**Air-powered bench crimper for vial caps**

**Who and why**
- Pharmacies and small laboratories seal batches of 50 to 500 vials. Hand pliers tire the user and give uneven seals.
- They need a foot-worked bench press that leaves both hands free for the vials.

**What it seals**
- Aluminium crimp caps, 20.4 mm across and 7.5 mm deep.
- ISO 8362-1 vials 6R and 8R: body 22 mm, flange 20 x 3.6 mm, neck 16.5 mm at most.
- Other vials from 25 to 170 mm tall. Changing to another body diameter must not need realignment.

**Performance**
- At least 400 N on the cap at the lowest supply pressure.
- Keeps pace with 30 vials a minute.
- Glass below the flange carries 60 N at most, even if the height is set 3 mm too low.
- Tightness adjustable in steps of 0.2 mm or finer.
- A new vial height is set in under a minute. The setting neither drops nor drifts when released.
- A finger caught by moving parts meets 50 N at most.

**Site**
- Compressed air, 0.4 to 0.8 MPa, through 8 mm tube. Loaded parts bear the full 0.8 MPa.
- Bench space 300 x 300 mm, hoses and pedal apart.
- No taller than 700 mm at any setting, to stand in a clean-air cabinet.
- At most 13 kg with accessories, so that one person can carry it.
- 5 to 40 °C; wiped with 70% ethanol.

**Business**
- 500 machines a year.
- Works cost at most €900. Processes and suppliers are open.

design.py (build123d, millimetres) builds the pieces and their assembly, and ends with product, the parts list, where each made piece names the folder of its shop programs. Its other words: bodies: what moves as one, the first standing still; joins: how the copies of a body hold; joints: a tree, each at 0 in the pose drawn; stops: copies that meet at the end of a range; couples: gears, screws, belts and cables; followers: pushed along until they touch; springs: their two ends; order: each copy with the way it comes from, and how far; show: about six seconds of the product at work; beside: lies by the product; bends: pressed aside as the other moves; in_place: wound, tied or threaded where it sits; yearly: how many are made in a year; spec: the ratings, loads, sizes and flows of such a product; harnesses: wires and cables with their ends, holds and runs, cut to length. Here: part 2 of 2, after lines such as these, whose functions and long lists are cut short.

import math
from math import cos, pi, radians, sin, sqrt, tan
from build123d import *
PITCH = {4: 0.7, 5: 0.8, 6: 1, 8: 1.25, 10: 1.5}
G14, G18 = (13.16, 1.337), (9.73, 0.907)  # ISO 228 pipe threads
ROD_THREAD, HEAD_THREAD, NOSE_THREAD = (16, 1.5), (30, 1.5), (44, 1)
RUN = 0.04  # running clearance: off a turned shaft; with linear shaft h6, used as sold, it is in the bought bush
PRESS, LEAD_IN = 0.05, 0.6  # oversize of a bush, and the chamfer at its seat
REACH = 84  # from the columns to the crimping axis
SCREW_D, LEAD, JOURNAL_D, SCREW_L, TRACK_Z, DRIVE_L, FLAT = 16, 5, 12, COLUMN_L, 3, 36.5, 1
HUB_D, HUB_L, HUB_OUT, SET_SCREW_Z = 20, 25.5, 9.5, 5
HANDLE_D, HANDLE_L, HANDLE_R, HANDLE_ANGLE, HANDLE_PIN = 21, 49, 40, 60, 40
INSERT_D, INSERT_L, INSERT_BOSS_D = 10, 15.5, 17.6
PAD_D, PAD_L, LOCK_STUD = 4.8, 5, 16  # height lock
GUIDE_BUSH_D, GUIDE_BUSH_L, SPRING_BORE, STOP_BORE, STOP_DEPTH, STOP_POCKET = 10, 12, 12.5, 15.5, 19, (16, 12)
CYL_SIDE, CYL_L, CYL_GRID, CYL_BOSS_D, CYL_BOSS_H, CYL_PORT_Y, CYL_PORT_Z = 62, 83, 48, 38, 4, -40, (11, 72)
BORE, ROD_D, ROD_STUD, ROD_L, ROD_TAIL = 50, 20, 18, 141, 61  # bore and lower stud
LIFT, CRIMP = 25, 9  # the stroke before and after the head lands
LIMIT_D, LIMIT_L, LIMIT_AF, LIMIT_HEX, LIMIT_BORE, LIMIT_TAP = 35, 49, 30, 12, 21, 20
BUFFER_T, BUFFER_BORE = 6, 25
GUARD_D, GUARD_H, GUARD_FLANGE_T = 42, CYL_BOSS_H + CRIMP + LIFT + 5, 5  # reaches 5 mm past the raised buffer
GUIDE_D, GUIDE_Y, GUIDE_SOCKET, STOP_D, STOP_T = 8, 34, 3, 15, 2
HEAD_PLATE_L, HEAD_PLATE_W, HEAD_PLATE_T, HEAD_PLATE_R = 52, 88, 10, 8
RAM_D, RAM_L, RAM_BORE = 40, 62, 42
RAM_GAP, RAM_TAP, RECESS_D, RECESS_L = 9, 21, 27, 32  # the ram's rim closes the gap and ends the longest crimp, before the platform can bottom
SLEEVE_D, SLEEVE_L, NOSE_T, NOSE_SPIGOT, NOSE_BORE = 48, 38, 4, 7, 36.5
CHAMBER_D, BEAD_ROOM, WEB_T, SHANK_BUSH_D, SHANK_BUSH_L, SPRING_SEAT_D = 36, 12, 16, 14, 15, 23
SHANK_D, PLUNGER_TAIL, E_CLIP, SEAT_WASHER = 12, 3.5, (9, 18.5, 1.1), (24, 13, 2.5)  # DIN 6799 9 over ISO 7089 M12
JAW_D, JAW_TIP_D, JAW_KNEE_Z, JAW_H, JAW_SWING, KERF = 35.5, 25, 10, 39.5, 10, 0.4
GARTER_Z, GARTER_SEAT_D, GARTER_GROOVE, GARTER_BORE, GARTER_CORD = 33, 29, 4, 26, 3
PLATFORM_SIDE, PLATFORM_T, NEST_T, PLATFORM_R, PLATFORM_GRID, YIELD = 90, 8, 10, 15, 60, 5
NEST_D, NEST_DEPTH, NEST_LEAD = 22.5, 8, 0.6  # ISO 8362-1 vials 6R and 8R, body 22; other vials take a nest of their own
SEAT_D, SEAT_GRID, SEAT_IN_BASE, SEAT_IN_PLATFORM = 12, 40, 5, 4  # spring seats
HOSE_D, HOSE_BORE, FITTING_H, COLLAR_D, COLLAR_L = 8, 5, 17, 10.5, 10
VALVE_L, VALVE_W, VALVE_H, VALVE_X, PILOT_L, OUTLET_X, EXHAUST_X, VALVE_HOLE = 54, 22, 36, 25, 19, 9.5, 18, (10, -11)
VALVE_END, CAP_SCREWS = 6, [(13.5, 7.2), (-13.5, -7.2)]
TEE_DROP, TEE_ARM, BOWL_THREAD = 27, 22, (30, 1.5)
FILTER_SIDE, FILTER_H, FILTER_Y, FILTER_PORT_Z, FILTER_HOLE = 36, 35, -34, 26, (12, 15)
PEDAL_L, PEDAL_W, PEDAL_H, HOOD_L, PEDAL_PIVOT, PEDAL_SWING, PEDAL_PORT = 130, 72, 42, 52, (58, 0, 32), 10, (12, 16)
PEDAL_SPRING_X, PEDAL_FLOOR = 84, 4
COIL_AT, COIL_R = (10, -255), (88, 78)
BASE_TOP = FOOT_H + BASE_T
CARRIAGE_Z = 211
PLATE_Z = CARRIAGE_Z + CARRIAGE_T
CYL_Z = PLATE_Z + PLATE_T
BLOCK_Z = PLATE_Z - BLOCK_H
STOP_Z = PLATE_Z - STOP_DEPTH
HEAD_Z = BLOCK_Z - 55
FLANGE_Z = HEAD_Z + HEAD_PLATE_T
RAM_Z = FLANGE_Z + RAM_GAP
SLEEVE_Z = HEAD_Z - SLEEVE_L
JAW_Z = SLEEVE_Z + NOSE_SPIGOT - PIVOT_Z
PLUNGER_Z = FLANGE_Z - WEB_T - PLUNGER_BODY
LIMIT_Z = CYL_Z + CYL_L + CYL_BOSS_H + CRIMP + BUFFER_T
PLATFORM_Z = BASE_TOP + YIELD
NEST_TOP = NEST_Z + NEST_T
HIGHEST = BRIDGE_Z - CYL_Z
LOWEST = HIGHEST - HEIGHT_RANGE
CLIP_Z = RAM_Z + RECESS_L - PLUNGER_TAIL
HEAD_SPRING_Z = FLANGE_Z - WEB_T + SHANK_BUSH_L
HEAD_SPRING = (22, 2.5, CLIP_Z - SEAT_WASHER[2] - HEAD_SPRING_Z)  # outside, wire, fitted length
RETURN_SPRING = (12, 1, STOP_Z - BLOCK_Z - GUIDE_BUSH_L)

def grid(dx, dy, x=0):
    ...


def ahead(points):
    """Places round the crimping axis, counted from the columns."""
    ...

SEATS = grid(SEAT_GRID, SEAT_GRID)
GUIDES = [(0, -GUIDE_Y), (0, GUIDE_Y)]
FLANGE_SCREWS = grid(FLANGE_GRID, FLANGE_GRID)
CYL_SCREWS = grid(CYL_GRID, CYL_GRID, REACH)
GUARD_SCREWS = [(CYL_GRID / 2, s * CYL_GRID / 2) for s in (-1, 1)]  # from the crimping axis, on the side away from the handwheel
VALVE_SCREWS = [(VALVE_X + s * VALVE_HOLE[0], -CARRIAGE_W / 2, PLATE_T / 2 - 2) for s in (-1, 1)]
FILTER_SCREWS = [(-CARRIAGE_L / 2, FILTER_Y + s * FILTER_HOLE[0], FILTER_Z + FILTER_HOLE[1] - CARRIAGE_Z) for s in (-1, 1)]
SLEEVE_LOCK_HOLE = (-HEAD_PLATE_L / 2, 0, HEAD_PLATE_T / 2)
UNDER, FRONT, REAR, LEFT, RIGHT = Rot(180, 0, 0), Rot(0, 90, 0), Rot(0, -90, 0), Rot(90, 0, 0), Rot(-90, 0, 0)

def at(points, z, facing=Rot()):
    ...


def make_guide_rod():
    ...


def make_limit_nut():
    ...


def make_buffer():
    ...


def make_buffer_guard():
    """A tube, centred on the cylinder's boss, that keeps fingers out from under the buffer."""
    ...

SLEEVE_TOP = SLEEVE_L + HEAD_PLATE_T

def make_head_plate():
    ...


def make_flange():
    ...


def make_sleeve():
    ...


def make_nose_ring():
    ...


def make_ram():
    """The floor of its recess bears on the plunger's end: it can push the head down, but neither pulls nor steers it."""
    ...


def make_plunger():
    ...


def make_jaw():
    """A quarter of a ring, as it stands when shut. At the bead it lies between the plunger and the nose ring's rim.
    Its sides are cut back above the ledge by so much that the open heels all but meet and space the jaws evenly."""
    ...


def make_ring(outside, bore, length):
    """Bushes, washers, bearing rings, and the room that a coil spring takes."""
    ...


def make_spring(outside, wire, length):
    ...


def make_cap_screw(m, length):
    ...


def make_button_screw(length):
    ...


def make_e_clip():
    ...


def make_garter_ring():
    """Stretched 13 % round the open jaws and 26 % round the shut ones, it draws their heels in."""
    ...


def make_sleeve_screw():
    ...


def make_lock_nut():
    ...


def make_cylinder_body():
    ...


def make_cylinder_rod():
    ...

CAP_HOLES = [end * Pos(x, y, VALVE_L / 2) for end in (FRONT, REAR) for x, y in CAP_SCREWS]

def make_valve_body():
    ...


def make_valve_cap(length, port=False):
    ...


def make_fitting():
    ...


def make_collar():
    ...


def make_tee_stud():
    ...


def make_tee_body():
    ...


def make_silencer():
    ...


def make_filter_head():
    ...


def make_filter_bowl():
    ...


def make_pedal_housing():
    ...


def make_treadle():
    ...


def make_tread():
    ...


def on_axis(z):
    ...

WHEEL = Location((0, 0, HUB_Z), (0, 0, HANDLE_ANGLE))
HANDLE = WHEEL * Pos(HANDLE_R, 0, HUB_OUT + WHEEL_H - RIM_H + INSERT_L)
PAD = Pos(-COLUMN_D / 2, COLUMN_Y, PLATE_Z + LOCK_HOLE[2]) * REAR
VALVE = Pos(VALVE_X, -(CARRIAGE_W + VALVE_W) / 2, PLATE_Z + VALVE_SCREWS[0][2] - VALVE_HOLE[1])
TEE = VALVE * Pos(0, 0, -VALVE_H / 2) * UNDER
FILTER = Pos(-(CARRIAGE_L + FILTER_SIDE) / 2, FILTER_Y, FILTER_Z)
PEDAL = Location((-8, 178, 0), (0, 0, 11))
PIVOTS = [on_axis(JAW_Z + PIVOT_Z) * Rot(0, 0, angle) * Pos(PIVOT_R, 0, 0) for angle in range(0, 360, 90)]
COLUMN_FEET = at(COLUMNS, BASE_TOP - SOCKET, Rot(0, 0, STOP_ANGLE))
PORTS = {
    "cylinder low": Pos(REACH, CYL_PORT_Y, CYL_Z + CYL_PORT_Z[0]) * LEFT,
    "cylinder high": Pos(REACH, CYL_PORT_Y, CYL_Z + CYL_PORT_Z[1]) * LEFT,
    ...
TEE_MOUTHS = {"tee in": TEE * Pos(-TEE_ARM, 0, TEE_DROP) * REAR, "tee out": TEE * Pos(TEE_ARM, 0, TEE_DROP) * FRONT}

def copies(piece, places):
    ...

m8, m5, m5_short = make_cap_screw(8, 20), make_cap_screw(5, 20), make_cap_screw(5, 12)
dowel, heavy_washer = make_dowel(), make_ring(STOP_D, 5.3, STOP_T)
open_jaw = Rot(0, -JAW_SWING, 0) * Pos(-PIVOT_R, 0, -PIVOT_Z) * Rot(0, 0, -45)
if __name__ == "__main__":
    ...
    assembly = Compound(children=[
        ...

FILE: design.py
        *copies(make_ring(GUIDE_BUSH_D + PRESS, GUIDE_D + RUN, GUIDE_BUSH_L), at(ahead(GUIDES), BLOCK_Z)),  # Guide bush
        *copies(make_guide_rod(), at(ahead(GUIDES), FLANGE_Z - GUIDE_SOCKET)),  # Guide rod
        *copies(heavy_washer, at(ahead(GUIDES), HEAD_Z - STOP_T)),  # Guide washer
        *copies(make_button_screw(16), at(ahead(GUIDES), HEAD_Z - STOP_T, UNDER)),  # Guide screw
        *copies(make_spring(*RETURN_SPRING), at(ahead(GUIDES), BLOCK_Z + GUIDE_BUSH_L)),  # Return spring
        *copies(heavy_washer, at(ahead(GUIDES), STOP_Z)),  # Stop washer
        *copies(make_button_screw(12), at(ahead(GUIDES), STOP_Z + STOP_T)),  # Stop screw
        on_axis(CYL_Z) * make_cylinder_body(),  # Cylinder body-1
        on_axis(RAM_Z + RAM_L) * make_cylinder_rod(),  # Cylinder rod-1
        *copies(m8, at(CYL_SCREWS, PLATE_Z + 8.5, UNDER)),  # Cylinder screw
        on_axis(CYL_Z + CYL_L) * make_buffer_guard(),  # Buffer guard-1
        *copies(m8, at(ahead(GUARD_SCREWS), CYL_Z + CYL_L + GUARD_FLANGE_T)),  # Guard screw
        on_axis(LIMIT_Z - BUFFER_T) * make_buffer(),  # Buffer-1
        on_axis(LIMIT_Z) * Rot(0, 0, -15) * make_limit_nut(),  # Limit nut-1
        on_axis(LIMIT_Z + LIMIT_L) * make_lock_nut(),  # Lock nut-1
        on_axis(RAM_Z) * make_ram(),  # Ram-1
        on_axis(PLUNGER_Z) * make_plunger(),  # Plunger-1
        on_axis(HEAD_SPRING_Z) * make_spring(*HEAD_SPRING),  # Head spring-1
        on_axis(CLIP_Z - SEAT_WASHER[2]) * make_ring(*SEAT_WASHER),  # Seat washer-1
        on_axis(CLIP_Z) * make_e_clip(),  # Plunger clip-1
        on_axis(HEAD_Z) * make_head_plate(),  # Head plate-1
        on_axis(FLANGE_Z) * make_flange(),  # Flange-1
        *copies(make_cap_screw(4, 12), [on_axis(HEAD_Z) * place for place in at(FLANGE_SCREWS, 4.5, UNDER)]),  # Flange screw
        on_axis(SLEEVE_Z) * make_sleeve(),  # Sleeve-1
        on_axis(HEAD_Z) * Pos(-HEAD_THREAD[0] / 2, *SLEEVE_LOCK_HOLE[1:]) * REAR * make_sleeve_screw(),  # Sleeve screw-1
        on_axis(FLANGE_Z - WEB_T) * make_ring(SHANK_BUSH_D + PRESS, SHANK_D, SHANK_BUSH_L),  # Plunger bush-1
        on_axis(SLEEVE_Z) * make_nose_ring(),  # Nose ring-1
        *copies(make_jaw(), [pivot * open_jaw for pivot in PIVOTS]),  # Jaw
        on_axis(JAW_Z + GARTER_Z) * make_garter_ring(),  # Garter ring-1
        VALVE * make_valve_body(),  # Valve body-1
        VALVE * Pos(VALVE_L / 2, 0, 0) * FRONT * make_valve_cap(PILOT_L, port=True),  # Valve pilot cap-1
        VALVE * Pos(-VALVE_L / 2, 0, 0) * REAR * make_valve_cap(VALVE_END),  # Valve end cap-1
        *copies(make_cap_screw(3, 20), [VALVE * hole * Pos(0, 0, PILOT_L - 3) for hole in CAP_HOLES[:2]]),  # Pilot cap screw
        *copies(make_cap_screw(3, 8), [VALVE * hole * Pos(0, 0, VALVE_END - 3) for hole in CAP_HOLES[2:]]),  # End cap screw
        *copies(make_cap_screw(4, 30), [Pos(0, -VALVE_W, PLATE_Z) * Pos(p) * LEFT for p in VALVE_SCREWS]),  # Valve screw
        *copies(make_silencer(), [TEE * Pos(s * EXHAUST_X, 0, 0) for s in (-1, 1)]),  # Silencer
        TEE * make_tee_stud(),  # Tee stud-1
        TEE * make_tee_body(),  # Tee body-1
        *copies(make_collar(), TEE_MOUTHS.values()),  # Tee collar
        FILTER * make_filter_head(),  # Filter head-1
        FILTER * make_filter_bowl(),  # Filter bowl-1
        *copies(make_cap_screw(4, 45), [Pos(-FILTER_SIDE, 0, CARRIAGE_Z) * Pos(p) * REAR for p in FILTER_SCREWS]),  # Filter screw
        *copies(make_fitting(), PORTS.values()),  # Fitting
        *copies(make_collar(), [port * Pos(0, 0, FITTING_H) for port in PORTS.values()]),  # Fitting collar
        PEDAL * make_pedal_housing(),  # Pedal housing-1
        PEDAL * Pos(PEDAL_PIVOT) * make_treadle(),  # Treadle-1
        PEDAL * Pos(PEDAL_PIVOT) * Pos(35, 0, 7) * make_tread(),  # Tread-1
        PEDAL * Pos(PEDAL_SPRING_X, 0, PEDAL_FLOOR) * make_ring(16, 12.8, PEDAL_PIVOT[2]),  # Pedal spring-1
    ])


# ---- Product
def each(name, last, first=1):
    return [f"{name}-{n}" for n in range(first, last + 1)]


def one(*names):
    return [f"{name}-1" for name in names]


def point(place, x=0, y=0, z=0):
    return list((place * Pos(x, y, z)).position)


def thread(size, place, length, male=False):
    """A thread that runs from a place down its z axis."""
    return {"male": male, "d": size[0], "pitch": size[1], "from": point(place), "to": point(place, z=-length)}


def made(folder, material, finish, *threads):
    return {"folder": folder, "material": material, "finish": finish, "threads": list(threads)}


def unit(name, material, finish, grams, *threads):
    return {"bought": name, "material": material, "finish": finish, "grams": grams, "threads": list(threads)}


def screw(size, finish="blackened steel"):
    return {"bought": f"ISO4762 {size}", "finish": finish}


def put(pieces, way, travel):
    return {"put": pieces, "from": list(way), "travel": travel}


def joint(name, kind, on, moves, place, axis=(0, 0, 1), **more):
    return {"name": name, "type": kind, "on": on, "moves": moves, "at": point(place), "axis": list(axis), **more}


def act(name, moved, grip, where, by, curve, hold="Base-1"):
    return {"act": name, "joint": moved, "from": curve[0][0], "to": curve[-1][0], "grip": grip, "at": where, "hold": hold, "by": by,
            "curve": curve, "source": "worked"}


def hose(name, start, end, length, way):
    def mouth(port):
        if port in TEE_MOUTHS:
            place, copy = TEE_MOUTHS[port] * Pos(0, 0, -FITTING_H), "Tee body-1"
        else:
            place, copy = PORTS[port], f"Fitting-{list(PORTS).index(port) + 1}"
        return {"on": copy, "by": "fitting", "at": point(place), "out": list(place.z_axis.direction)}
    return {"name": name, "ends": {"a": mouth(start), "b": mouth(end)}, "runs": [["a", length, *map(list, way), "b"]],
            "cables": [{"kind": "clear PU hose 8x5", "d": HOSE_D, "from": "a", "to": "b", "colour": "clear"}]}


def coil(radius):
    """Spare hose lies on the bench, wound clockwise from the top down."""
    return [(COIL_AT[0] + radius * cos(radians(a)), COIL_AT[1] - radius * sin(radians(a)), HOSE_D / 2 + 1 + (1230 - a) / 36) for a in range(60, 1231, 45)]


ALU, STAINLESS, HARD, POM = "aluminium 6061-T6", "stainless steel 303", "stainless steel 420", "acetal (POM)"
CYLINDER = "compact air cylinder 50 x 40, through rod M16 x 1.5, 10 bar"
LEAD_SCREW = "round-thread lead screw 16 x 5, thread 377 long, with acetal-lined steel flange nut, 5 kN"
HANDWHEEL = "phenolic handwheel 100 with revolving handle, steel hub bored 12 H7 and tapped M5"
PILOT_VALVE = "air-piloted valve 5/2, G1/4, spring return, 8 bar"
FOOT_VALVE = "pneumatic foot pedal valve 3/2, G1/4, closed at rest, 8 bar, 30 N"
AIR_FILTER = "air filter G1/4, 40 um, metal bowl, 10 bar"
PUSH_IN = "short push-in pneumatic fitting G1/4, 8 mm tube, 10 bar"
BRANCH_TEE = "push-in branch tee G1/4, 8 mm tube, 10 bar"
RUBBER_FOOT = "rubber foot 30 x 20, screw hole M5, 21 kg"
DOWEL = {"bought": "ISO2338 5x16"}
HEAVY_WASHER = unit("heavy washer DIN 7349 M5, 15 x 2", "steel", "blackened steel", 2.4)
BLUE, CREAM = "#1446dc plastic", "#e4d8cc paint"
ABOVE, BELOW, AHEAD, BEHIND, BESIDE = (0, 0, 1), (0, 0, -1), (1, 0, 0), (-1, 0, 0), (0, -1, 0)
JAWS = each("Jaw", 4)
THRUST = round(0.8 * pi / 4 * (BORE ** 2 - ROD_D ** 2))  # N at 0.8 MPa
LIMIT_TRAVEL = (RAM_Z + RAM_L + ROD_L - (LIMIT_Z + LIMIT_L - LIMIT_TAP), RAM_GAP - CRIMP)  # from the thread's end to the tightest crimp
HEIGHT_LOCK = {"after": {"lock": 180, "stroke": LIFT}, "holds_by": ["Lock pad-1", "Column-2"]}

product = {
    "name": "Pneumatic benchtop vial crimper",
    "yearly": 500,
    "pieces": {
        "Base": made("base", ALU, "aluminium"),
        "Label": made("label", "PET", "#0a6ee0 plastic"),
        "Column": made("column", "hardened shaft steel", "chrome"),
        "Bridge": made("bridge", ALU, "aluminium"),
        "Platform": made("platform", ALU, "black anodised"),
        "Nest": made("nest", POM, "black plastic"),
        "Platform pin": made("platform_pin", STAINLESS, "stainless steel"),
        "Platform spring": made("platform_spring", "stainless steel 304", "stainless steel"),
        "Carriage": made("carriage", ALU, "aluminium"),
        "Cylinder plate": made("cylinder_plate", ALU, "aluminium"),
        "Lock pad": made("lock_pad", "brass C360", "brass"),
        "Guide block": made("guide_block", ALU, "aluminium"),
        "Guide rod": made("guide_rod", "hardened shaft steel", "chrome"),
        "Return spring": made("return_spring", "spring steel", "zinc steel"),
        "Buffer": made("buffer", POM, "white plastic"),
        "Buffer guard": made("buffer_guard", ALU, "aluminium"),
        "Limit nut": made("limit_nut", "free-cutting steel 11SMnPb30", "nickel", thread(ROD_THREAD, Pos(0, 0, LIMIT_L), LIMIT_TAP)),
        "Ram": made("ram", ALU, "aluminium", thread(ROD_THREAD, Pos(0, 0, RAM_L), RAM_TAP)),
        "Plunger": made("plunger", HARD, "stainless steel"),
        "Head spring": made("head_spring", "stainless steel 304", "stainless steel"),
        "Head plate": made("head_plate", ALU, "aluminium", thread(HEAD_THREAD, UNDER, HEAD_PLATE_T)),
        "Flange": made("flange", ALU, "aluminium"),
        "Sleeve": made("sleeve", ALU, "aluminium", thread(HEAD_THREAD, Pos(0, 0, SLEEVE_TOP), HEAD_PLATE_T - 3, True),
                       thread(NOSE_THREAD, UNDER, NOSE_SPIGOT + 0.5)),
        "Nose ring": made("nose_ring", HARD, "stainless steel", thread(NOSE_THREAD, Pos(0, 0, NOSE_SPIGOT), NOSE_SPIGOT - 2, True)),
        "Jaw": made("jaw", HARD, "stainless steel"),
        "Garter ring": unit("garter ring, bore 23 unstretched, cord 3, NBR 70", "rubber NBR", "black rubber", 0.7),
        "Handwheel": unit(HANDWHEEL, "bakelite", "black plastic", 130),
        "Hub": unit(HANDWHEEL, "steel", "nickel", 40, thread((5, PITCH[5]), Pos(HUB_D / 2, 0, SET_SCREW_Z) * FRONT, (HUB_D - JOURNAL_D) / 2)),
        "Handle insert": unit(HANDWHEEL, "steel", "nickel", 6, thread((6, 1), UNDER, INSERT_L)),
        "Handle screw": unit(HANDWHEEL, "steel", "nickel", 23, thread((6, 1), Pos(0, 0, -2.6), 8.4, True)),
        "Handle": unit(HANDWHEEL, "bakelite", "black plastic", 16),
        "Foot": unit(RUBBER_FOOT, "rubber", "black rubber", 12),
        "Foot washer": unit(RUBBER_FOOT, "zinc steel", "zinc steel", 0.8),
        "Bearing outer ring": {"bought": "BEARING 6001"},
        "Bearing inner ring": {"bought": "BEARING 6001"},
        "Circlip": unit("bore circlip DIN 472 28 x 1.2, groove 29.4 x 1.3", "spring steel", "blackened steel", 1.777),
        "Lead screw": unit(LEAD_SCREW, "stainless steel", "grey steel", 530),
        "Lead nut": unit(LEAD_SCREW, "steel, lined with acetal", "grey steel", 170),
        "Column bush": unit("wrapped composite bush 25 x 28 x 20", "steel, bronze and PTFE", "tin-plated steel", 18.7),
        "Guide bush": unit("wrapped composite bush 8 x 10 x 12", "steel, bronze and PTFE", "tin-plated steel", 2.5),
        "Plunger bush": unit("wrapped composite bush 12 x 14 x 15", "steel, bronze and PTFE", "tin-plated steel", 4.6),
        "Platform bush": unit("sintered bronze bush 12 x 16 x 20", "sintered bronze SINT-A50, oil-soaked", "bronze", 11.61),
        "Lock knob": unit("star knob 32, M6x16 stud, DIN 6336", "steel stud in PA6", "black plastic", 17, thread((6, 1), Pos(), LOCK_STUD, True)),
        "Cylinder body": unit(CYLINDER, "aluminium", "aluminium", 560, *[thread((8, 1.25), p, 16) for p in at(grid(CYL_GRID, CYL_GRID), 0, UNDER) + at(GUARD_SCREWS, CYL_L)],
                              *[thread(G14, Pos(0, CYL_PORT_Y, z) * LEFT, 10) for z in CYL_PORT_Z]),
        "Cylinder rod": unit(CYLINDER, "steel", "chrome", 540, thread(ROD_THREAD, Pos(), ROD_STUD, True), thread(ROD_THREAD, Pos(0, 0, ROD_L) * UNDER, ROD_TAIL, True)),
        "Valve body": unit(PILOT_VALVE, "aluminium", "#c4beb2 paint", 110, thread(G14, Pos(0, 0, -VALVE_H / 2) * UNDER, 10),
                           *[thread(G14, Pos(s * OUTLET_X, 0, VALVE_H / 2), 10) for s in (-1, 1)],
                           *[thread(G18, Pos(s * EXHAUST_X, 0, -VALVE_H / 2) * UNDER, 9) for s in (-1, 1)],
                           *[thread((3, 0.5), hole, 7) for hole in CAP_HOLES]),
        "Valve pilot cap": unit(PILOT_VALVE, "aluminium", "black paint", 35, thread(G14, Pos(0, 0, PILOT_L), 10)),
        "Valve end cap": unit(PILOT_VALVE, "aluminium", "black paint", 12),
        "Silencer": unit("flat sintered throttle silencer G1/8, orifice 1.6", "brass", "brass", 6, thread(G18, Pos(), 6, True)),
        "Tee stud": unit(BRANCH_TEE, "brass", "brass", 14, thread(G14, Pos(), 7, True)),
        "Tee body": unit(BRANCH_TEE, "PBT", "black plastic", 10),
        "Tee collar": unit(BRANCH_TEE, "pom", BLUE, 0.5),
        "Fitting": unit(PUSH_IN, "brass", "brass", 17, thread(G14, Pos(), 7, True)),
        "Fitting collar": unit(PUSH_IN, "pom", BLUE, 0.5),
        "Filter head": unit(AIR_FILTER, "aluminium", CREAM, 150, thread(G14, Pos(0, -FILTER_SIDE / 2, FILTER_PORT_Z) * LEFT, 10),
                            thread(G14, Pos(0, FILTER_SIDE / 2, FILTER_PORT_Z) * RIGHT, 10), thread(BOWL_THREAD, UNDER, 9)),
        "Filter bowl": unit(AIR_FILTER, "aluminium", "aluminium", 40, thread(BOWL_THREAD, UNDER, 7, True)),
        "Pedal housing": unit(FOOT_VALVE, "aluminium", CREAM, 330, *[thread(G14, Pos(0, s * PEDAL_PORT[0], PEDAL_PORT[1]) * REAR, 10) for s in (-1, 1)]),
        "Treadle": unit(FOOT_VALVE, "aluminium", CREAM, 60),
        "Tread": unit(FOOT_VALVE, "rubber", "black rubber", 14),
        "Pedal spring": unit(FOOT_VALVE, "spring steel", "grey steel", 6),
        "Lock nut": {"bought": "ISO4035 M16x1.5", "finish": "nickel"},
        "Set screw": {"bought": "ISO4026 M5x5"},
        "Sleeve screw": unit("set screw with brass tip M5 x 10, socket 2.5", "steel, 45H", "blackened steel", 1, thread((5, PITCH[5]), Pos(0, 0, 10), 8.8, True)),
        "Seat washer": {"bought": "ISO7089 M12"}, "Plunger clip": {"bought": "DIN6799 9"},
        "Dowel": DOWEL, "Stop pin": DOWEL, "Stop washer": HEAVY_WASHER, "Guide washer": HEAVY_WASHER,
        "Stop screw": {"bought": "ISO7380 M5x12", "finish": "blackened steel"}, "Guide screw": {"bought": "ISO7380 M5x16", "finish": "blackened steel"},
        "Column screw": screw("M8x20"), "Plate screw": screw("M8x20"), "Cylinder screw": screw("M8x20"), "Guard screw": screw("M8x20"),
        "Foot screw": screw("M5x12"), "Pin screw": screw("M5x12"), "Nest screw": screw("M5x12"),
        "Nut screw": screw("M5x20"), "Block screw": screw("M5x20"), "Flange screw": screw("M4x12"),
        "Valve screw": screw("M4x30"), "Filter screw": screw("M4x45"),
        "Pilot cap screw": screw("M3x20", "zinc steel"), "End cap screw": screw("M3x8", "zinc steel")},
    "bodies": {
        "frame": ["Base-1"],
        "spindle": one("Lead screw", "Hub", "Set screw", "Handwheel", "Handle insert", "Handle screw") + each("Bearing inner ring", 2),
        "handle": ["Handle-1"],
        "carriage": one("Carriage", "Lead nut", "Cylinder plate", "Lock pad", "Guide block", "Cylinder body", "Buffer guard", "Valve body", "Valve pilot cap",
                        "Valve end cap", "Tee stud", "Tee body", "Filter head", "Filter bowl")
        + [c for name in ("Column bush", "Nut screw", "Plate screw", "Cylinder screw", "Dowel", "Block screw") for c in each(name, 4)]
        + [c for name in ("Guide bush", "Return spring", "Valve screw", "Silencer", "Tee collar",
                          "Filter screw", "Pilot cap screw", "End cap screw", "Guard screw") for c in each(name, 2)] + each("Fitting", 7) + each("Fitting collar", 7),
        "knob": ["Lock knob-1"],
        "rod": one("Cylinder rod", "Ram"),
        "plunger": one("Plunger", "Seat washer", "Plunger clip"),
        "limit nut": one("Limit nut", "Buffer"),
        "lock nut": ["Lock nut-1"],
        "head": one("Head plate", "Flange", "Sleeve", "Sleeve screw", "Plunger bush", "Nose ring", "Garter ring", "Head spring") + each("Flange screw", 4)
        + [c for name in ("Guide rod", "Guide washer", "Guide screw", "Stop washer", "Stop screw") for c in each(name, 2)],
        **{jaw.lower(): [jaw] for jaw in JAWS},
        "platform": one("Platform", "Nest") + each("Platform pin", 2) + each("Pin screw", 2) + each("Nest screw", 4),
        "treadle": one("Treadle", "Tread")},
    "joins": [["Label-1", "Base-1", "glue"], ["Circlip-1", "Bridge-1", "snap"], ["Plunger clip-1", "Plunger-1", "snap"],
              *[[f"Stop pin-{n}", f"Column-{n}", "press"] for n in (1, 2)],
              *[[pin, "Carriage-1", "press"] for pin in each("Dowel", 2)], *[[pin, "Guide block-1", "press"] for pin in each("Dowel", 4, 3)],
              *[[bush, "Base-1", "press"] for bush in each("Platform bush", 2)],
              *[[ring, "Lead screw-1", "press"] for ring in each("Bearing inner ring", 2)],
              *[[bush, "Carriage-1", "press"] for bush in each("Column bush", 4)],
              *[[bush, "Guide block-1", "press"] for bush in each("Guide bush", 2)],
              ["Plunger bush-1", "Sleeve-1", "press"], ["Buffer-1", "Limit nut-1", "press"],
              # As sold, the collars slide 1 mm to free the hose and the tee swivels on its stud
              *[[f"Fitting collar-{n}", f"Fitting-{n}", "press"] for n in range(1, len(PORTS) + 1)],
              *[[part, "Tee body-1", "press"] for part in ["Tee stud-1", *each("Tee collar", 2)]], ["Tread-1", "Treadle-1", "glue"]],
    "joints": [
        joint("crank", "hinge", "frame", "spindle", WHEEL, range=[-HIGHEST * 360 / LEAD, -LOWEST * 360 / LEAD], **HEIGHT_LOCK),
        joint("handle", "hinge", "spindle", "handle", HANDLE),
        joint("height", "slide", "frame", "carriage", Pos(0, 0, CARRIAGE_Z), range=[LOWEST, HIGHEST], **HEIGHT_LOCK),
        joint("lock", "screw", "carriage", "knob", PAD, BEHIND, pitch=PITCH[6], range=[0, 14 * 360], comes_out=True),
        # The pedal works the stroke through the air valves. Its lower end moves with the limit nut and is given as set
        joint("stroke", "slide", "carriage", "rod", on_axis(CYL_Z), range=[-CRIMP, LIFT], holds_by="load"),
        # With the lock nut off, the limit nut also screws off the rod
        joint("limit", "screw", "rod", "limit nut", on_axis(LIMIT_Z), pitch=ROD_THREAD[1], range=[mm * 360 / ROD_THREAD[1] for mm in LIMIT_TRAVEL],
              after={"jam": 540, "stroke": LIFT}, holds_by=["Lock nut-1", "Limit nut-1"]),
        joint("jam", "screw", "rod", "lock nut", on_axis(LIMIT_Z + LIMIT_L), pitch=ROD_THREAD[1], range=[0, 10 * 360], comes_out=True),
        joint("head", "slide", "carriage", "head", on_axis(HEAD_Z), range=[0, LIFT]),
        joint("plunger", "slide", "head", "plunger", on_axis(HEAD_Z), range=[-RAM_GAP, 0]),
        # The jaws have no pins: each rocks on its bead in the nose ring's seat
        *[joint(jaw.lower(), "hinge", "head", jaw.lower(), pivot, pivot.y_axis.direction, range=[0, JAW_SWING]) for jaw, pivot in zip(JAWS, PIVOTS)],
        joint("cushion", "slide", "frame", "platform", on_axis(PLATFORM_Z), range=[-YIELD, 0]),
        joint("pedal", "hinge", "frame", "treadle", PEDAL * Pos(PEDAL_PIVOT), PEDAL.y_axis.direction, range=[0, PEDAL_SWING])],
    "couples": [{"follows": "height", "drive": "crank", "ratio": -LEAD / 360, "between": ["Lead nut-1", "Lead screw-1"]}],
    "followers": [{"joint": "head", "between": ["Plunger-1", "Ram-1"], "toward": 1},
                  {"joint": "plunger", "between": ["Plunger-1", "Ram-1"], "toward": 1},
                  *[{"joint": jaw.lower(), "between": [jaw, "Plunger-1"], "toward": -1} for jaw in JAWS]],
    "stops": [{"joint": "stroke", "at": -CRIMP, "between": ["Buffer-1", "Cylinder body-1"]},
              {"joint": "stroke", "at": LIFT, "between": ["Cylinder rod-1", "Cylinder body-1"]},
              {"joint": "head", "at": 0, "between": ["Stop washer-1", "Guide block-1"]},
              {"joint": "plunger", "at": 0, "between": ["Plunger-1", "Sleeve-1"]},
              {"joint": "height", "at": LOWEST, "between": ["Carriage-1", "Stop pin-1"]},
              {"joint": "height", "at": HIGHEST, "between": ["Cylinder plate-1", "Bridge-1"]},
              {"joint": "cushion", "at": -YIELD, "between": ["Platform-1", "Base-1"]},
              {"joint": "cushion", "at": 0, "between": ["Platform pin-1", "Platform bush-1"]}],
    "bends": [["Garter ring-1", jaw] for jaw in JAWS],
    "springs": [{"copy": "Head spring-1", "from": ["head", [REACH, 0, HEAD_SPRING_Z]], "to": ["plunger", [REACH, 0, CLIP_Z - SEAT_WASHER[2]]]},
                *[{"copy": spring, "from": ["carriage", [x, y, BLOCK_Z + GUIDE_BUSH_L]], "to": ["head", [x, y, STOP_Z]]}
                  for spring, (x, y) in zip(each("Return spring", 2), ahead(GUIDES))],
                {"copy": "Pedal spring-1", "from": ["frame", point(PEDAL, PEDAL_SPRING_X, 0, PEDAL_FLOOR)],
                 "to": ["treadle", point(PEDAL, PEDAL_SPRING_X, 0, PEDAL_FLOOR + PEDAL_PIVOT[2])]},
                *[{"copy": spring, "from": ["frame", [x, y, BASE_TOP - SEAT_IN_BASE]], "to": ["platform", [x, y, PLATFORM_Z + SEAT_IN_PLATFORM]]}
                  for spring, (x, y) in zip(each("Platform spring", 4), ahead(SEATS))]],
    "harnesses": [
        hose("Supply hose", "filter out", "tee in", 450, [(-52, -100, 232), (-83, -140, 254), (-89, -185, 295), (-58, -215, 325), (-25, -205, 306),
                                                        (-32, -150, 255), (-38, -95, 216), (-22, -72, 219)]),
        hose("Down hose", "valve A", "cylinder high", 280, [(11, -80, 340), (14, -105, 381), (41, -130, 389), (83, -135, 368), (89, -100, 346)]),
        hose("Up hose", "valve B", "cylinder low", 280, [(30, -80, 334), (28, -105, 360), (48, -135, 357), (82, -140, 324), (86, -100, 286)]),
        hose("Pedal feed hose", "tee out", "pedal in", 2550, [(85, -78, 207), (100, -88, 177), (110, -114, 135), (112, -160, 92), (106, -225, 55), *coil(COIL_R[1]),
                                                           (-100, -160, 5), (-118, -79, 5), (-108, 33, 5), (-95, 115, 8), (-60, 152, 15)]),
        hose("Pilot hose", "pilot", "pedal out", 2800, [(125, -76, 255), (136, -82, 226), (135, -100, 176), (130, -144, 125), (125, -194, 78), (116, -239, 55),
                                                     *coil(COIL_R[0]), (-110, -162, 5), (-128, -79, 5), (-118, 35, 5), (-108, 130, 8), (-68, 175, 15)])],
    "beside": ["Pedal housing-1"],
    # Threaded pieces are screwed in, not pushed
    # Ram, nose ring, guide screws, stop screws, pin screws and set screw take medium thread locker; the jaws' heels and beads are greased
    "order": [
        {"put": ["Base-1"]}, put(["Label-1"], ABOVE, 10),
        *[put([f"Foot-{n}", f"Foot washer-{n}"], BELOW, 20) for n in range(1, 5)], put(each("Foot screw", 4), BELOW, 30),
        put(each("Platform bush", 2), ABOVE, 30), put(each("Platform pin", 2), BELOW, 40), put(each("Platform spring", 4), ABOVE, 20),
        put(["Platform-1"], ABOVE, 20), put(each("Pin screw", 2), ABOVE, 30),
        *[{"group": f"column {n}", "steps": [{"put": [f"Column-{n}"]}, put([f"Stop pin-{n}"], COLUMN_FEET[0].x_axis.direction, 20)]} for n in (1, 2)],
        put(["@column 1"], ABOVE, 20), put(["@column 2"], ABOVE, 20), put(each("Column screw", 2), BELOW, 30),
        {"group": "head plate", "steps": [
            {"put": ["Head plate-1"]}, put(["Flange-1"], ABOVE, 20), put(each("Flange screw", 4), BELOW, 20),
            put(each("Guide rod", 2), ABOVE, 20), put(each("Guide washer", 2), BELOW, 10), put(each("Guide screw", 2), BELOW, 30)]},
        {"group": "guide", "steps": [
            {"put": ["Guide block-1"]}, put(each("Guide bush", 2), BELOW, 20), put(each("Dowel", 4, 3), ABOVE, 20), put(["@head plate"], BELOW, 40),
            put(each("Return spring", 2), ABOVE, 50), put(each("Stop washer", 2), ABOVE, 30), put(each("Stop screw", 2), ABOVE, 40)]},
        {"group": "sleeve", "steps": [{"put": ["Sleeve-1"]}, put(["Plunger bush-1"], ABOVE, 30)]},
        {"group": "head", "steps": [
            {"put": ["Plunger-1"]}, *[put([jaw], pivot.x_axis.direction, 30) for jaw, pivot in zip(JAWS, PIVOTS)],
            {"put": ["Garter ring-1"], "in_place": "opened"}, put(["@sleeve"], ABOVE, 100), put(["Nose ring-1"], BELOW, 40),
            put(["Head spring-1"], ABOVE, 50), put(["Seat washer-1"], ABOVE, 20), put(["Plunger clip-1"], BEHIND, 30)]},
        {"group": "stroke stop", "steps": [{"put": ["Limit nut-1"]}, put(["Buffer-1"], BELOW, 10)]},
        {"group": "carriage", "steps": [
            {"put": ["Carriage-1"]}, put(each("Column bush", 2), BELOW, 30), put(each("Column bush", 4, 3), ABOVE, 30),
            put(each("Dowel", 2), ABOVE, 20), put(["Cylinder plate-1"], ABOVE, 20), put(each("Plate screw", 4), ABOVE, 40),
            put(one("Cylinder body", "Cylinder rod"), ABOVE, 70), put(each("Cylinder screw", 4), BELOW, 40), put(["Ram-1"], BELOW, 30),
            put(["@guide"], BELOW, 100), put(each("Block screw", 4), ABOVE, 110),
            put(["@head"], BELOW, 60), put(["Sleeve screw-1"], BEHIND, 20),
            put(["Buffer guard-1"], ABOVE, 90), put(each("Guard screw", 2), ABOVE, 60),
            put(["@stroke stop"], ABOVE, 80), put(["Lock nut-1"], ABOVE, 20),
            put(one("Lead nut", "Lead screw"), BELOW, 260), put(each("Nut screw", 4), BELOW, 30),
            put(one("Bearing outer ring", "Bearing inner ring"), BELOW, 20)]},
        put(["@carriage"], ABOVE, 390), put(["Lock pad-1"], BEHIND, 30), put(["Lock knob-1"], BEHIND, 30),
        put(["Bridge-1"], ABOVE, 50), put(each("Column screw", 4, 3), ABOVE, 40), put(["Bearing outer ring-2", "Bearing inner ring-2"], ABOVE, 40),
        put(["Circlip-1"], ABOVE, 40),
        put(one("Hub", "Handwheel", "Handle insert", "Handle screw", "Handle"), ABOVE, 40), put(["Set screw-1"], WHEEL.x_axis.direction, 12),
        # The pin screws are tightened now, with the platform's register centred on a mandrel in the jaws
        put(["Nest-1"], ABOVE, 20), put(each("Nest screw", 4), ABOVE, 30),
        {"group": "valve", "steps": [  # the tee is tightened on the bench, before the silencers stand beside it
            {"put": one("Valve body", "Valve pilot cap", "Valve end cap")},
            put(each("Pilot cap screw", 2), AHEAD, 30), put(each("End cap screw", 2), BEHIND, 20),
            put(one("Tee stud", "Tee body") + each("Tee collar", 2), BELOW, 15), put(each("Silencer", 2), BELOW, 8)]},
        put(["@valve"], BESIDE, 20), put(each("Valve screw", 2), BESIDE, 40),
        put(one("Filter head", "Filter bowl"), BEHIND, 20), put(each("Filter screw", 2), BEHIND, 55),
        put(one("Pedal housing", "Treadle", "Tread", "Pedal spring"), ABOVE, 50),
        *[put([f"Fitting-{n}", f"Fitting collar-{n}"], port.z_axis.direction, 12) for n, port in enumerate(PORTS.values(), 1)]],
    "show": [{"move": {"stroke": LIFT, "lock": 180}, "seconds": 0.8}, {"move": {"crank": 720}, "seconds": 1.6}, {"move": {"lock": 0}, "seconds": 0.4},
             {"move": {"pedal": PEDAL_SWING}, "seconds": 0.3}, {"move": {"stroke": -CRIMP}, "seconds": 1.6},
             {"move": {"pedal": 0}, "seconds": 0.3}, {"move": {"stroke": LIFT}, "seconds": 1}],
    "spec": {
        "grams": 11700, "bar": 8, "meets": ["ethanol"], "wetted": [], "range_c": [5, 40], "mates": [["Filter head-1", "G1/4"]],
        "loads": [{"on": "Head plate-1", "newtons": THRUST, "way": list(BELOW)}],  # the cylinder takes the reaction, so the columns see less
        # The air ways inside the bought filter and valves are not drawn
        "flows": [{"of": "air", "bar": 8, "in": point(PORTS["filter in"], z=-2), "out": point(PORTS["cylinder high"], z=-8),
                   "open": {"pedal": PEDAL_SWING}, "shut": {"pedal": 0}, "bore": 4}],
        "work": [{"drive": "crank", "by": "hand", "out": "height", "travel": 200}],
        "acts": [
            {"act": "push in the air supply tube", "mate": "PU tube diameter 8", "at": point(PORTS["filter in"], z=FITTING_H), "hold": "Fitting-7",
             "by": ["grab ring and seal"], "curve": [[0, 0], [6, 15], [12, 30], [FITTING_H, 25]], "source": "worked"},
            act("loosen the height lock", "lock", "Lock knob-1", point(PAD, 14, 0, 36), [["Lock pad-1", "Column-2"]], [[0, 1100], [20, 20], [180, 10]]),
            act("crank the head up", "crank", "Handle-1", point(HANDLE, z=30), ["weight of the carriage", "thread friction"], [[0, 5], [-30, 4], [-720, 4]]),
            act("let the handle turn in the hand", "handle", "Handle-1", point(HANDLE, HANDLE_D / 2, 0, 40), ["grease"], [[0, 2], [720, 2]]),
            act("tighten the height lock", "lock", "Lock knob-1", point(PAD, 14, 0, 36), [["Lock pad-1", "Column-2"]], [[180, 10], [20, 20], [0, 1500]]),
            act("loosen the lock nut with a spanner", "jam", "Lock nut-1", [REACH, -12, LIMIT_Z + LIMIT_L + 4], [["Lock nut-1", "Limit nut-1"]],
                [[0, 8000], [10, 30], [540, 20]], hold="Limit nut-1"),
            act("set the tightness", "limit", "Limit nut-1", [REACH, -LIMIT_D / 2, LIMIT_Z + 30], ["grease"], [[0, 25], [-360, 20]]),
            {"act": "stand the vial in the nest, and lift it out", "mate": "vial, tube diameter 22", "at": [REACH, 0, NEST_TOP], "hold": "Nest-1",
             "by": ["weight of the vial"], "curve": [[0, 0.2], [NEST_DEPTH, 0.2]], "source": "worked"},
            act("press the pedal by foot", "pedal", "Tread-1", point(PEDAL * Pos(PEDAL_PIVOT), 62, 0, 10), ["Pedal spring-1", "back pressure"],
                [[0, 12], [4, 18], [5, 28], [PEDAL_SWING, 30]], hold="Pedal housing-1")]},
}
